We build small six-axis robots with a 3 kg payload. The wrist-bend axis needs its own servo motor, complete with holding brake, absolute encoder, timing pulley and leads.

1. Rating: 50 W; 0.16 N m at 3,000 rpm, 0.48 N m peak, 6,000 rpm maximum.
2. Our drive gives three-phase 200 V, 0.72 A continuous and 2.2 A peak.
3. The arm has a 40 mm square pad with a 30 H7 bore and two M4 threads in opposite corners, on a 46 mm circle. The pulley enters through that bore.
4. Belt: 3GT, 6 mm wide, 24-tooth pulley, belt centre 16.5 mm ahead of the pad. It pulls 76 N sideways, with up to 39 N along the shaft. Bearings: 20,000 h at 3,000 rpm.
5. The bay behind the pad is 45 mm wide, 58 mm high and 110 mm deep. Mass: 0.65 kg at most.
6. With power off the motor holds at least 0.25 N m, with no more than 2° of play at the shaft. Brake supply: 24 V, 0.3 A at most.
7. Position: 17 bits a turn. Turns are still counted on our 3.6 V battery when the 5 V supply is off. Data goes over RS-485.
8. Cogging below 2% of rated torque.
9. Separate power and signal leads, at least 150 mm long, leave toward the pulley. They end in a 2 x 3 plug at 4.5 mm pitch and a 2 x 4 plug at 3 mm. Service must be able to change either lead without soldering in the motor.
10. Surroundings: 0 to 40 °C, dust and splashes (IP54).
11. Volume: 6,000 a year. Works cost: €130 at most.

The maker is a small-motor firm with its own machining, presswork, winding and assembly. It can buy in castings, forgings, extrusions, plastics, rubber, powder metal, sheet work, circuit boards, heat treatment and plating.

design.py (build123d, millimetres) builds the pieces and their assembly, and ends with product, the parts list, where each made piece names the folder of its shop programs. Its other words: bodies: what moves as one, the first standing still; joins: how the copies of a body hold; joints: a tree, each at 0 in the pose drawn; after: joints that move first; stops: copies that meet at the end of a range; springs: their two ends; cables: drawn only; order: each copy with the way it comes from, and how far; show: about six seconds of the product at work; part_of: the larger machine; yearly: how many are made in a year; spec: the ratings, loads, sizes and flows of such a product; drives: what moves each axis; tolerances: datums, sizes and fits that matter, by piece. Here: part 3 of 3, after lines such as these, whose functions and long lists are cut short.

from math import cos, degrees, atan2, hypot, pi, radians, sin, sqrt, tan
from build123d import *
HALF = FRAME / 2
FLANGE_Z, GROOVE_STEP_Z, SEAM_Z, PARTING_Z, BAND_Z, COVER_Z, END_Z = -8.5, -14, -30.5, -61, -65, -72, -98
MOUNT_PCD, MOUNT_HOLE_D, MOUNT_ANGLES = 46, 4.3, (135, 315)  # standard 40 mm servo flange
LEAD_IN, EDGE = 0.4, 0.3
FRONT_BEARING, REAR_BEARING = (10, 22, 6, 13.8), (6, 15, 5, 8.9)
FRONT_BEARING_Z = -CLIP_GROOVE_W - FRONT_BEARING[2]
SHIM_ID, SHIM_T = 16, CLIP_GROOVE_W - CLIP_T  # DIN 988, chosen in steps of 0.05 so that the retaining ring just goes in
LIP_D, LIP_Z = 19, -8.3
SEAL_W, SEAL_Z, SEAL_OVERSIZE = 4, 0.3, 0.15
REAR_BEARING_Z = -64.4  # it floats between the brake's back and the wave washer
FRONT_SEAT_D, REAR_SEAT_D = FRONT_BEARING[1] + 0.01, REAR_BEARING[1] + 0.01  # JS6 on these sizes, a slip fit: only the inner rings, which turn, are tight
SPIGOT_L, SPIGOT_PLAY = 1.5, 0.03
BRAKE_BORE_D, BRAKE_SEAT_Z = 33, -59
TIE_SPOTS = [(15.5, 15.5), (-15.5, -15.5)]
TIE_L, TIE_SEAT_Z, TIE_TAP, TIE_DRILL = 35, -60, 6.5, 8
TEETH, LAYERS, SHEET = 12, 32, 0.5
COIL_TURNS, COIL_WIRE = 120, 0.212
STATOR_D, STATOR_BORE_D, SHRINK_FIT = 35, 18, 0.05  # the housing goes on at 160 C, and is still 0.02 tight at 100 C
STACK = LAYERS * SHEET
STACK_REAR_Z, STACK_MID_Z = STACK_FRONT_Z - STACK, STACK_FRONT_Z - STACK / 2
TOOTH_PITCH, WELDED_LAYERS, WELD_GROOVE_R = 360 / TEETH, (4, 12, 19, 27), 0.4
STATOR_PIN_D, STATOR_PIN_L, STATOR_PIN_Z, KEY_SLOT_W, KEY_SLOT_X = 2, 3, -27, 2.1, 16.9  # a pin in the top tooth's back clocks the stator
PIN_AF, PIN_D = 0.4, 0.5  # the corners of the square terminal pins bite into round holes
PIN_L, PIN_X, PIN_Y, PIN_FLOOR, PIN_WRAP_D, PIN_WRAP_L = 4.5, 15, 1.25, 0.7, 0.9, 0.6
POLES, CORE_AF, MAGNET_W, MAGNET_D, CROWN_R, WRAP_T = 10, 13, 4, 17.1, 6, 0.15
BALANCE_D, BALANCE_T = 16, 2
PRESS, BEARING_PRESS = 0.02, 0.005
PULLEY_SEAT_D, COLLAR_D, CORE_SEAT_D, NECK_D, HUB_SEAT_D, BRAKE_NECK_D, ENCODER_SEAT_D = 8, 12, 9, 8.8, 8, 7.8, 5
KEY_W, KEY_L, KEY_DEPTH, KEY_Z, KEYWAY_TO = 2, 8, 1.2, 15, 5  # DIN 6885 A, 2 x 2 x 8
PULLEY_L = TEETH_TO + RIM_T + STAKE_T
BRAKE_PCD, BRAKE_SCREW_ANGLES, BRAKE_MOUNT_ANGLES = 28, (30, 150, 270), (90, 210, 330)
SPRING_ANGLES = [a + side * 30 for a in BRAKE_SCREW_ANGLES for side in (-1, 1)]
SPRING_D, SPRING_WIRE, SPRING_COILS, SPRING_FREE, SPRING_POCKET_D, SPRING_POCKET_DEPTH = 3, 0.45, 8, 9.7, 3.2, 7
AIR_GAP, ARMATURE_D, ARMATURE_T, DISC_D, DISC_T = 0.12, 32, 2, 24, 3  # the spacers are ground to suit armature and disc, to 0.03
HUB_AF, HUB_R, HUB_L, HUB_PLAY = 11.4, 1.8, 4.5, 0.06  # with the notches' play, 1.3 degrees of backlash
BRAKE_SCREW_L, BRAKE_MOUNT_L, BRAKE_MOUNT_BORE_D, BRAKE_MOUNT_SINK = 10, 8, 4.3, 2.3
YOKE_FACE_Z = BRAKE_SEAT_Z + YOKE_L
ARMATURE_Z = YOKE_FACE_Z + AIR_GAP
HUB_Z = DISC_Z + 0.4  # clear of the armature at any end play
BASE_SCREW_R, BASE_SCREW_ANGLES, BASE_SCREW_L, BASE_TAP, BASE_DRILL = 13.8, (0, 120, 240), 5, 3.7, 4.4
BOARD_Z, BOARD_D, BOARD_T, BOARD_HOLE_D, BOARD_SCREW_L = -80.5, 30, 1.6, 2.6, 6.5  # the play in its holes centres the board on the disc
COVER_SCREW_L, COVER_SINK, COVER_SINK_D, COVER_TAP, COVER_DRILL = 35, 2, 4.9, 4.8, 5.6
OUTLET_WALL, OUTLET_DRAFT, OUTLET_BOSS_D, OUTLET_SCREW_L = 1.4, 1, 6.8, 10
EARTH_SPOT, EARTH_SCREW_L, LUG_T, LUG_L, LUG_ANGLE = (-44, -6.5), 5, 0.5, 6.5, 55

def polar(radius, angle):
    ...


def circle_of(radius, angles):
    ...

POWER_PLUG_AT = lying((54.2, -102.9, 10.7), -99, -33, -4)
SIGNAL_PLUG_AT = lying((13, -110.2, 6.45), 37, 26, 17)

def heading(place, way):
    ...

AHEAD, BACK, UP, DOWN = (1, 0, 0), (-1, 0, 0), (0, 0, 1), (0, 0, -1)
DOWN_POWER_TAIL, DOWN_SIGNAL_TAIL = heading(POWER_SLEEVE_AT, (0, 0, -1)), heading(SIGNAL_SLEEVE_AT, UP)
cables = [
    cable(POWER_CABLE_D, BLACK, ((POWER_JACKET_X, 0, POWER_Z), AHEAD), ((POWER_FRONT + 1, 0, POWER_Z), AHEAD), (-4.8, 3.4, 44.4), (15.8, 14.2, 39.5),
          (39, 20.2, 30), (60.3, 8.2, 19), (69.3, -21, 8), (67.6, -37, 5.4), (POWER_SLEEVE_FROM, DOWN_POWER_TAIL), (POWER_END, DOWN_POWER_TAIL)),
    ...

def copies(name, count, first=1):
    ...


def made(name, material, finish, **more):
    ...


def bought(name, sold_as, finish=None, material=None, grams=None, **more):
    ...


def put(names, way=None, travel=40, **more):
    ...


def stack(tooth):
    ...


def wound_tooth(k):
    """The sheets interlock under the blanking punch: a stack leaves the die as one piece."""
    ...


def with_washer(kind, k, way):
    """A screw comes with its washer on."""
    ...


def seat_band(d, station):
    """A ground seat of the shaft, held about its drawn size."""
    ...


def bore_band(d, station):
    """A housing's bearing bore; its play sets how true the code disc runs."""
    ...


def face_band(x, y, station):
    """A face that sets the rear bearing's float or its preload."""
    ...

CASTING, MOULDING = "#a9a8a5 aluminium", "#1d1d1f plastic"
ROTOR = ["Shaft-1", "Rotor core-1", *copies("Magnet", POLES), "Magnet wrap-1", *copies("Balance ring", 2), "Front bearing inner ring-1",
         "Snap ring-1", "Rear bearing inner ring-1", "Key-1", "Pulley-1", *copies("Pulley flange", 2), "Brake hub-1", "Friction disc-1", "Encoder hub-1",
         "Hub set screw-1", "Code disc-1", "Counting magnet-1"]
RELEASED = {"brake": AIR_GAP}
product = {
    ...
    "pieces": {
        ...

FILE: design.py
        **made("Brake spacer", "free-cutting steel 11SMnPb30", "steel"),
        **made("Brake hub", "sintered steel", "steel"),
        **made("Encoder hub", "aluminium 6061-T6", "aluminium"),
        **made("Encoder board", "FR4", "green plastic"),
        **made("Power cover", "PBT-GF30 V0", MOULDING),
        **made("Signal cover", "PBT-GF30 V0", MOULDING),
        **made("Power grommet", "rubber NBR", "black rubber"),
        **made("Signal grommet", "rubber NBR", "black rubber"),
        **made("Power gasket", "silicone", "#d8d8d4 rubber"),
        **made("Signal gasket", "rubber NBR", "black rubber"),
        **made("Cover gasket", "rubber NBR", "black rubber"),
        **bought("Slot liner", "polyimide insulating film 0.05 x 20, class H", "#b8741a plastic", "polyimide", 0.015),
        **bought("Terminal pin", f"square terminal pin {PIN_AF} x {PIN_AF} x {PIN_L}, tinned", "tin", "phosphor bronze", 0.006),
        **bought("Phase header", "angled pin header, keyed, 3 ways, 3.96 mm pitch, 300 V 5 A, 130 C", "black plastic", "PBT-GF30", 0.5),
        **bought("Phase plug", "latching side-entry plug with contacts, 3 ways, 3.96 mm pitch, 300 V 5 A, 130 C", "black plastic", "PBT-GF30", 0.6),
        **bought("Brake header", "header housing, keyed, 2 ways, 2 mm pitch, 100 V, 130 C", "black plastic", "PBT-GF30", 0.15),
        **bought("Brake contact", f"square contact pin {PIN_AF} x {PIN_AF}, tinned, 2 A", "tin", "phosphor bronze", 0.01),
        **bought("Brake plug", "latching plug with contacts, 2 ways, 2 mm pitch, 100 V 2 A, 130 C", "black plastic", "PBT-GF30", 0.15),
        **bought("Coil", f"enamelled copper wire {COIL_WIRE}, class F, {COIL_TURNS} turns", "copper", "copper", 1.8),
        **bought("Front resin", "filled epoxy potting resin, class F", "#3a3027 plastic", "epoxy resin", 4),
        **bought("Rear resin", "filled epoxy potting resin, class F", "#3a3027 plastic", "epoxy resin", 1.9),
        **bought("Magnet", "NdFeB N42SH loaf magnet 16 x 4 x 2, crown R6", "nickel", "neodymium", 0.93),
        **bought("Magnet wrap", "epoxy glass tape 16 x 0.15", "#d9cf9a plastic", "glass tape", 0.25),
        **bought("Brake coil", "self-bonding enamelled copper wire 0.13, 1230 turns, 24 V 6 W", "copper", "copper", 9.2),
        **bought("Coil potting", "epoxy potting resin", "black plastic", "epoxy resin", 0.7),
        **bought("Front bearing inner ring", "BEARING 6900"), **bought("Front bearing outer ring", "BEARING 6900"),
        **bought("Rear bearing inner ring", "BEARING 696"), **bought("Rear bearing outer ring", "BEARING 696"),
        **bought("Bearing shim", f"shim ring DIN 988 {SHIM_ID} x {FRONT_BEARING[1]}, 0.1 to 0.3 thick to suit", "steel", "spring steel", 0.14),
        **bought("Retaining ring", "circlip DIN 472 22 x 1", "blackened steel", "spring steel", 1, flexible=True),
        **bought("Snap ring", "external snap ring without lugs, 10 x 1", "blackened steel", "spring steel", 0.3, flexible=True),
        **bought("Stator pin", f"ISO2338 {STATOR_PIN_D}x{STATOR_PIN_L}"),
        **bought("Shaft seal", "rotary shaft seal 10 x 22 x 4 NBR", "black rubber", "rubber NBR", 1.8),
        **bought("Wave washer", "wave spring washer for a 15 mm bearing", "steel", "spring steel", 0.1, flexible=True),
        **bought("Key", f"parallel key DIN 6885 A {KEY_W} x {KEY_W} x {KEY_L}", "steel", "steel C45", 0.24),
        **bought("Code disc", "glass code disc 19 x 8 x 1, reflective, absolute", "chrome", "glass", 0.6),
        **bought("Counting magnet", "disc magnet 5 x 1.5, diametral", "nickel", "neodymium", 0.2),
        **bought("Encoder header", "JST BM06B-GHS-TBT header, 6 ways, 1 A", "#efe8d4 plastic", "PA6", 0.2),
        **bought("Encoder lead plug", "JST GHR-06V-S plug with contacts, 6 ways, 1 A", "white plastic", "PBT-GF30", 0.15),
        **bought("Power plug", "latching plug housing, 6 ways, 4.5 mm pitch, 300 V 7 A", "#e4dccb plastic", "PA6", 3.4),
        **bought("Signal plug", "plug housing, 8 ways, 3 mm pitch, 5 A", "black plastic", "PBT-GF30", 1.5),
        **bought("Power contact", "crimp contact, tinned brass, 7 A", "tin", "brass C260", 0.2),
        **bought("Signal contact", "crimp contact, tinned brass, 5 A", "tin", "brass C260", 0.1),
        **bought("Surge suppressor", "varistor 82 V in heat-shrink sleeve", "#262628 rubber", "polyolefin", 1.5),
        **bought("Splice", "closed-end crimp splice", "#cfcdc4 plastic", "PA6", 0.4),
        **bought("Red splice sleeve", "heat-shrink sleeve 3.2, red", "#c0281e plastic", "polyolefin", 0.05),
        **bought("Black splice sleeve", "heat-shrink sleeve 3.2, black", "black plastic", "polyolefin", 0.05),
        **bought("Splice boot", "heat-shrink sleeve 4.8, black", "black plastic", "polyolefin", 0.07),
        **bought("Power cable sleeve", "heat-shrink sleeve 9.5, black", "#262628 rubber", "polyolefin", 0.25),
        **bought("Signal cable sleeve", "heat-shrink sleeve 9.5, black", "#262628 rubber", "polyolefin", 0.35),
        **bought("Cable tie", "cable tie 2.5 x 100", "black plastic", "PA6", 0.15),
        **bought("Power cable stop", "square polyamide stop collar, moulded on the 7 mm jacket by the cable maker", "black plastic", "PA6", 0.08),
        **bought("Signal cable stop", "square polyamide stop collar, moulded on the 6 mm jacket by the cable maker", "black plastic", "PA6", 0.07),
        **bought("Lock washer", "serrated lock washer DIN 6798 A 2.7", "zinc steel", "spring steel", 0.05),
        **bought("Earth lug", "ring terminal M2.5, 0.5 mm2", "tin", "copper", 0.2),
        **bought("Side label", "self-adhesive film label 70 x 17.5", "white plastic", "PET", 0.17),
        **bought("Nameplate", "self-adhesive film label 35 x 21", "white plastic", "PET", 0.1),
        # Screws in metal go in with a thread-locker that also seals them; those that carry the earth (earth and tie screws) stay dry, on serrated washers
        **bought("Tie screw", f"ISO4762 M3x{TIE_L}", "zinc steel"),
        **bought("Tie washer", "serrated safety washer M3, 3.2 x 5.5 x 0.45", "zinc steel", "spring steel", 0.05),
        **bought("Outlet washer", "ISO7089 M2", "blackened steel"),
        **bought("Cover screw", f"ISO4762 M2.5x{COVER_SCREW_L}", "blackened steel"),
        **bought("Outlet screw", f"ISO7045 M2x{OUTLET_SCREW_L}", "blackened steel"),
        **bought("Earth screw", f"ISO7045 M2.5x{EARTH_SCREW_L}", "zinc steel"),
        **bought("Brake screw", f"ISO4762 M2x{BRAKE_SCREW_L}"),
        **bought("Yoke screw", f"ISO4762 M2x{BRAKE_MOUNT_L}"),
        **bought("Base screw", f"ISO4762 M2x{BASE_SCREW_L}"),
        **bought("Board screw", f"TAPPING 2.2x{BOARD_SCREW_L}"),
        **bought("Hub set screw", "ISO4026 M2x3"),
        **bought("Fill plug", "ISO4026 M3x3", "blackened steel"),
    },
    # Brake hub, rotor core, balance rings and pulley are 0.008 to 0.023 tight on the shaft
    "tolerances": {
        "Shaft": {"datums": [[COLLAR_D / 2 - EDGE, 0, FRONT_BEARING_Z]], "features": [
            seat_band(PULLEY_SEAT_D + PRESS, KEY_Z), seat_band(CORE_SEAT_D + PRESS, STACK_MID_Z), seat_band(HUB_SEAT_D + PRESS, HUB_Z + HUB_L / 2),
            *[seat_band(bore + BEARING_PRESS, z + width / 2) for (bore, _, width, _), z in ((FRONT_BEARING, FRONT_BEARING_Z), (REAR_BEARING, REAR_BEARING_Z))],
            face_band(REAR_BEARING[0] / 2 + EDGE, 0, REAR_BEARING_Z + REAR_BEARING[2])]},
        **{piece: {"features": [{"at": [0, 0, length / 2], "size": "H6"}]}
           for piece, length in (("Brake hub", HUB_L), ("Rotor core", STACK), ("Balance ring", BALANCE_T), ("Pulley", PULLEY_L))},
        "Front housing": {"datums": [[0, -STATOR_D / 2 - 1, SEAM_Z], [0, -STATOR_D / 2, STACK_MID_Z], [*TIE_SPOTS[0], SEAM_Z + TIE_TAP / 2]],
                          "features": [face_band(0, -LIP_D / 2 - 1, FRONT_BEARING_Z),
                                       *[bore_band(FRONT_SEAT_D, station) for station in (FRONT_BEARING_Z + FRONT_BEARING[2] / 2, SEAL_Z + SEAL_W / 2)]]},
        "Brake housing": {"datums": [[0, -STATOR_D / 2 - 1, SEAM_Z], [0, -(STATOR_D - SPIGOT_PLAY) / 2, SEAM_Z + SPIGOT_L / 2], [*TIE_SPOTS[0], PARTING_Z]],
                          "features": [*[face_band(0, -BRAKE_PCD / 2, station) for station in (BRAKE_SEAT_Z, BAND_Z)],
                                       bore_band(REAR_SEAT_D, REAR_BEARING_Z + REAR_BEARING[2] / 2)]},
    },
    # The friction disc also floats along its hub, by half the air gap
    "bodies": {"frame": [], "rotor": ROTOR, "armature": ["Armature-1"]},
    "joins": [
        # Each tooth is a stack interlocked by its pegs, and laser spots in the grooves of the outer seams close the ring.
        *[[a, b, "press"] for k in range(TEETH) for a, b in zip(stack(k), stack(k)[1:])],
        *[[stack(k - 1 if k else TEETH - 1)[layer], stack(k)[layer], "weld"] for k in range(TEETH) for layer in WELDED_LAYERS],
        [stack(0)[LAYERS // 2], "Front housing-1", "press"], ["Stator pin-1", "Front housing-1", "press"],
        ["Front resin-1", "Front housing-1", "glue"], ["Rear resin-1", "Connection board-1", "glue"],
        *[[pin, other, how] for k in range(TEETH) for pin in copies("Terminal pin", 2, 2 * k + 1)
          for other, how in ((f"Insulator-{2 * k + 2}", "press"), (f"Coil-{k + 1}", "solder"), ("Connection board-1", "solder"))],
        ["Phase header-1", "Connection board-1", "solder"],
        *[[pin, other, how] for pin in copies("Brake contact", 2) for other, how in (("Brake header-1", "press"), ("Brake coil-1", "solder"))],
        *[[piece, "Shaft-1", "press"] for piece in ("Rotor core-1", *copies("Balance ring", 2), "Brake hub-1", "Pulley-1",
                                                    "Front bearing inner ring-1", "Rear bearing inner ring-1")],
        *[[magnet, "Rotor core-1", "glue"] for magnet in copies("Magnet", POLES)],
        *[["Magnet wrap-1", magnet, "glue"] for magnet in copies("Magnet", POLES)],
        *[["Pulley-1", flange, "stake"] for flange in copies("Pulley flange", 2)],
        ["Shaft seal-1", "Front housing-1", "press"],
        *[["Coil potting-1", piece, "glue"] for piece in ("Brake yoke-1", "Coil washer-1", "Brake coil-1", "Brake header-1")],
        ["Code disc-1", "Encoder hub-1", "glue"], ["Counting magnet-1", "Shaft-1", "glue"],
        ["Encoder header-1", "Encoder board-1", "solder"],
        ["Side label-1", "Brake housing-1", "glue"], ["Nameplate-1", "Front housing-1", "glue"],  # they stick to the next housings too
        ["Encoder lead plug-1", "Encoder header-1", "press"], ["Phase plug-1", "Phase header-1", "press"], ["Brake plug-1", "Brake header-1", "press"],
        *[[contact, "Power plug-1", "press"] for contact in copies("Power contact", 6)],
        *[[contact, "Signal plug-1", "press"] for contact in copies("Signal contact", 7)],
        # These sleeves are shrunk on by heat
        ["Red splice sleeve-1", "Splice-1", "crimp"], ["Black splice sleeve-1", "Splice-2", "crimp"],
        *[[f"Splice boot-{k}", f"Splice-{k}", "crimp"] for k in (1, 2)],
        *[["Cable tie-1", piece, "tie"] for piece in ("Power cable sleeve-1", "Red splice sleeve-1", "Black splice sleeve-1")],
    ],
    "joints": [
        {"name": "shaft", "type": "hinge", "on": "frame", "moves": "rotor", "at": [0, 0, HALF], "axis": AHEAD, "after": RELEASED},
        {"name": "brake", "type": "slide", "on": "frame", "moves": "armature", "at": [ARMATURE_Z, 0, HALF], "axis": BACK, "range": [0, AIR_GAP]},
    ],
    "stops": [{"joint": "brake", "at": 0, "between": ["Armature-1", "Friction disc-1"]},
              {"joint": "brake", "at": AIR_GAP, "between": ["Armature-1", "Brake yoke-1"]}],
    "springs": [{"copy": f"Brake spring-{k + 1}", "from": ["frame", [YOKE_FACE_Z - SPRING_POCKET_DEPTH, y, HALF + z]], "to": ["armature", [ARMATURE_Z, y, HALF + z]]}
                for k, (y, z) in enumerate(circle_of(BRAKE_PCD / 2, SPRING_ANGLES))],
    "drives": [{"joint": "shaft", "by": ["Coil-1", "Magnet-1"], "rated": 0.16, "peak": 0.48, "speed": 36000, "brake": True}],  # 6000 rpm at most, 50 W at 3000
    "cables": cables,
    "order": [
        *[wound_tooth(k) for k in range(TEETH)],
        {"group": "connection board", "steps": [put("Connection board-1"), put("Phase header-1", BACK, 5)]},
        {"group": "stator", "steps": [put("@tooth 1"), *[put(f"@tooth {k}", BACK, 30) for k in range(2, TEETH + 1)], put("@connection board", BACK, 10)]},
        {"group": "rotor", "steps": [
            put("Shaft-1"), put("Balance ring-1", BACK, 70), put("Rotor core-1", BACK, 70), put("Balance ring-2", BACK, 55), put("Brake hub-1", BACK, 45),
            *[put(f"Magnet-{k + 1}", (0, *polar(1, k * 360 / POLES)), 10) for k in range(POLES)], put("Magnet wrap-1", in_place="wound")]},
        {"group": "brake coil", "steps": [put("Brake header-1"), put(copies("Brake contact", 2), UP, 10), put("Brake coil-1", DOWN, 5)]},
        {"group": "brake", "steps": [
            put("Brake yoke-1"), put("Coil washer-1", AHEAD, 15), put("@brake coil", AHEAD, 15), put("Coil potting-1", in_place="poured"), put(copies("Brake spring", 6), AHEAD, 12),
            put("Armature-1", AHEAD, 10), put(copies("Brake spacer", 3), AHEAD, 10), put("Friction disc-1", AHEAD, 10), put("Fixed plate-1", AHEAD, 10),
            put(copies("Brake screw", 3), AHEAD, 15)]},
        {"group": "brake end", "steps": [put("Brake housing-1"), put("@brake", AHEAD, 35), put(copies("Yoke screw", 3), BACK, 15)]},
        {"group": "encoder rotor", "steps": [put("Encoder hub-1"), put("Code disc-1", BACK, 5)]},
        {"group": "encoder board", "steps": [put("Encoder board-1"), put("Encoder header-1", BACK, 5)]},
        {"group": "pulley", "steps": [put("Pulley-1"), put("Pulley flange-1", BACK, 8), put("Pulley flange-2", AHEAD, 8)]},
        {"group": "power plug", "steps": [put("Power plug-1"), put(copies("Power contact", 6), heading(POWER_PLUG_AT, BACK), 25)]},
        {"group": "signal plug", "steps": [put("Signal plug-1"), put(copies("Signal contact", 7), heading(SIGNAL_PLUG_AT, BACK), 18)]},
        *[{"group": f"splice {k}", "steps": [put(f"Splice-{k}"), put(f"Splice boot-{k}", DOWN_POWER_TAIL, 25), put(f"{colour} splice sleeve-1", DOWN_POWER_TAIL, 15)]}
          for k, colour in ((1, "Red"), (2, "Black"))],
        *[with_washer("Tie", k, AHEAD) for k in (1, 2)], *[with_washer("Outlet", k, DOWN) for k in range(1, 6)],
        # The stator slides into the hot housing, its top tooth along the pin
        put("Front housing-1"), put("Stator pin-1", UP, 6), put("@stator", BACK, 30), put("Front resin-1", in_place="poured"), put("Rear resin-1", in_place="poured"),
        put("Fill plug-1", UP, 6), put("@rotor", BACK, 60),
        # Bearing (by its inner ring) and pulley are pressed on while the shaft's tail can stand on the press, so that no force passes the balls
        put(["Front bearing inner ring-1", "Front bearing outer ring-1"], AHEAD, 32), put("Snap ring-1", AHEAD, 25), put("Bearing shim-1", AHEAD, 25),
        put("Retaining ring-1", AHEAD, 25), put("Shaft seal-1", AHEAD, 25), put("Key-1", (0, 1, 0), 6), put("@pulley", AHEAD, 15),
        # The brake was closed on a gauge and holds its disc centred and square; the key, in line with a flat of the hub, clocks the shaft,
        # and a sleeve in the rear bearing's seat guides its tail. The two seams of the brake housing take liquid sealant, not drawn
        put("@brake end", BACK, 55), *[put(f"@tie screw {k}", BACK, 45) for k in (1, 2)],
        put(["Rear bearing inner ring-1", "Rear bearing outer ring-1"], BACK, 20), put("Wave washer-1", BACK, 15),
        put("Encoder base-1", BACK, 15), put(copies("Base screw", 3), BACK, 20),
        put("@encoder rotor", BACK, 15), put("Hub set screw-1", (0, 1, 0), 20), put("Counting magnet-1", BACK, 8),
        # The board is centred under its screws; the angle from disc to magnets is then measured and stored in it
        put("@encoder board", BACK, 10), put(copies("Board screw", 3), BACK, 12), put("Cover gasket-1", BACK, 20),
        # The lead plug is passed through the signal gasket and the cover's window, and seated; the leads coil up as the cover closes
        put("Encoder lead plug-1", BACK, 8), put("Rear cover-1", BACK, 25), put(copies("Cover screw", 2), BACK, 40),
        put(["Power gasket-1", "Signal gasket-1"], UP, 5), put("Earth lug-1", UP, 5), put("Lock washer-1", UP, 5), put("Earth screw-1", UP, 8),
        # Grommets, stops, sleeves, splices and plugs are fitted to the cables on the bench and come with them
        put(["Phase plug-1", "Brake plug-1"], UP, 12), put(["Power grommet-1", "Signal grommet-1"], UP, 12), put(["Power cable stop-1", "Signal cable stop-1"], UP, 12),
        put(["Power cover-1", "Signal cover-1"], UP, 15), *[put(f"@outlet screw {k}", UP, 15) for k in range(1, 6)],
        put(["Power cable sleeve-1", "Signal cable sleeve-1"], UP, 10), put("@splice 1", UP, 10), put("@splice 2", UP, 10), put("Cable tie-1", in_place="tied"),
        put("Surge suppressor-1", UP, 10), put("@power plug", UP, 20), put("@signal plug", UP, 20),
        put("Side label-1", (0, -1, 0), 5), put("Nameplate-1", (0, 1, 0), 5),
    ],
    "show": [{"move": RELEASED, "seconds": 0.4}, {"move": {"shaft": 180}, "seconds": 1.2}, {"move": {"shaft": -90}, "seconds": 1.4},
             {"move": {"shaft": 720}, "seconds": 2.6}, {"move": {"brake": 0}, "seconds": 0.4}],
    "spec": {
        "grams": 550,
        "volts": 200, "watts": 50,
        "mates": [["Front housing-1", f"PCD {MOUNT_PCD}"]],
        "loads": [{"on": "Pulley-1", "newtons": 76, "way": [0, 1, 0]}, {"on": "Pulley-1", "newtons": 39, "way": BACK}, {"joint": "shaft", "newton_metres": 0.48}],
    },
}
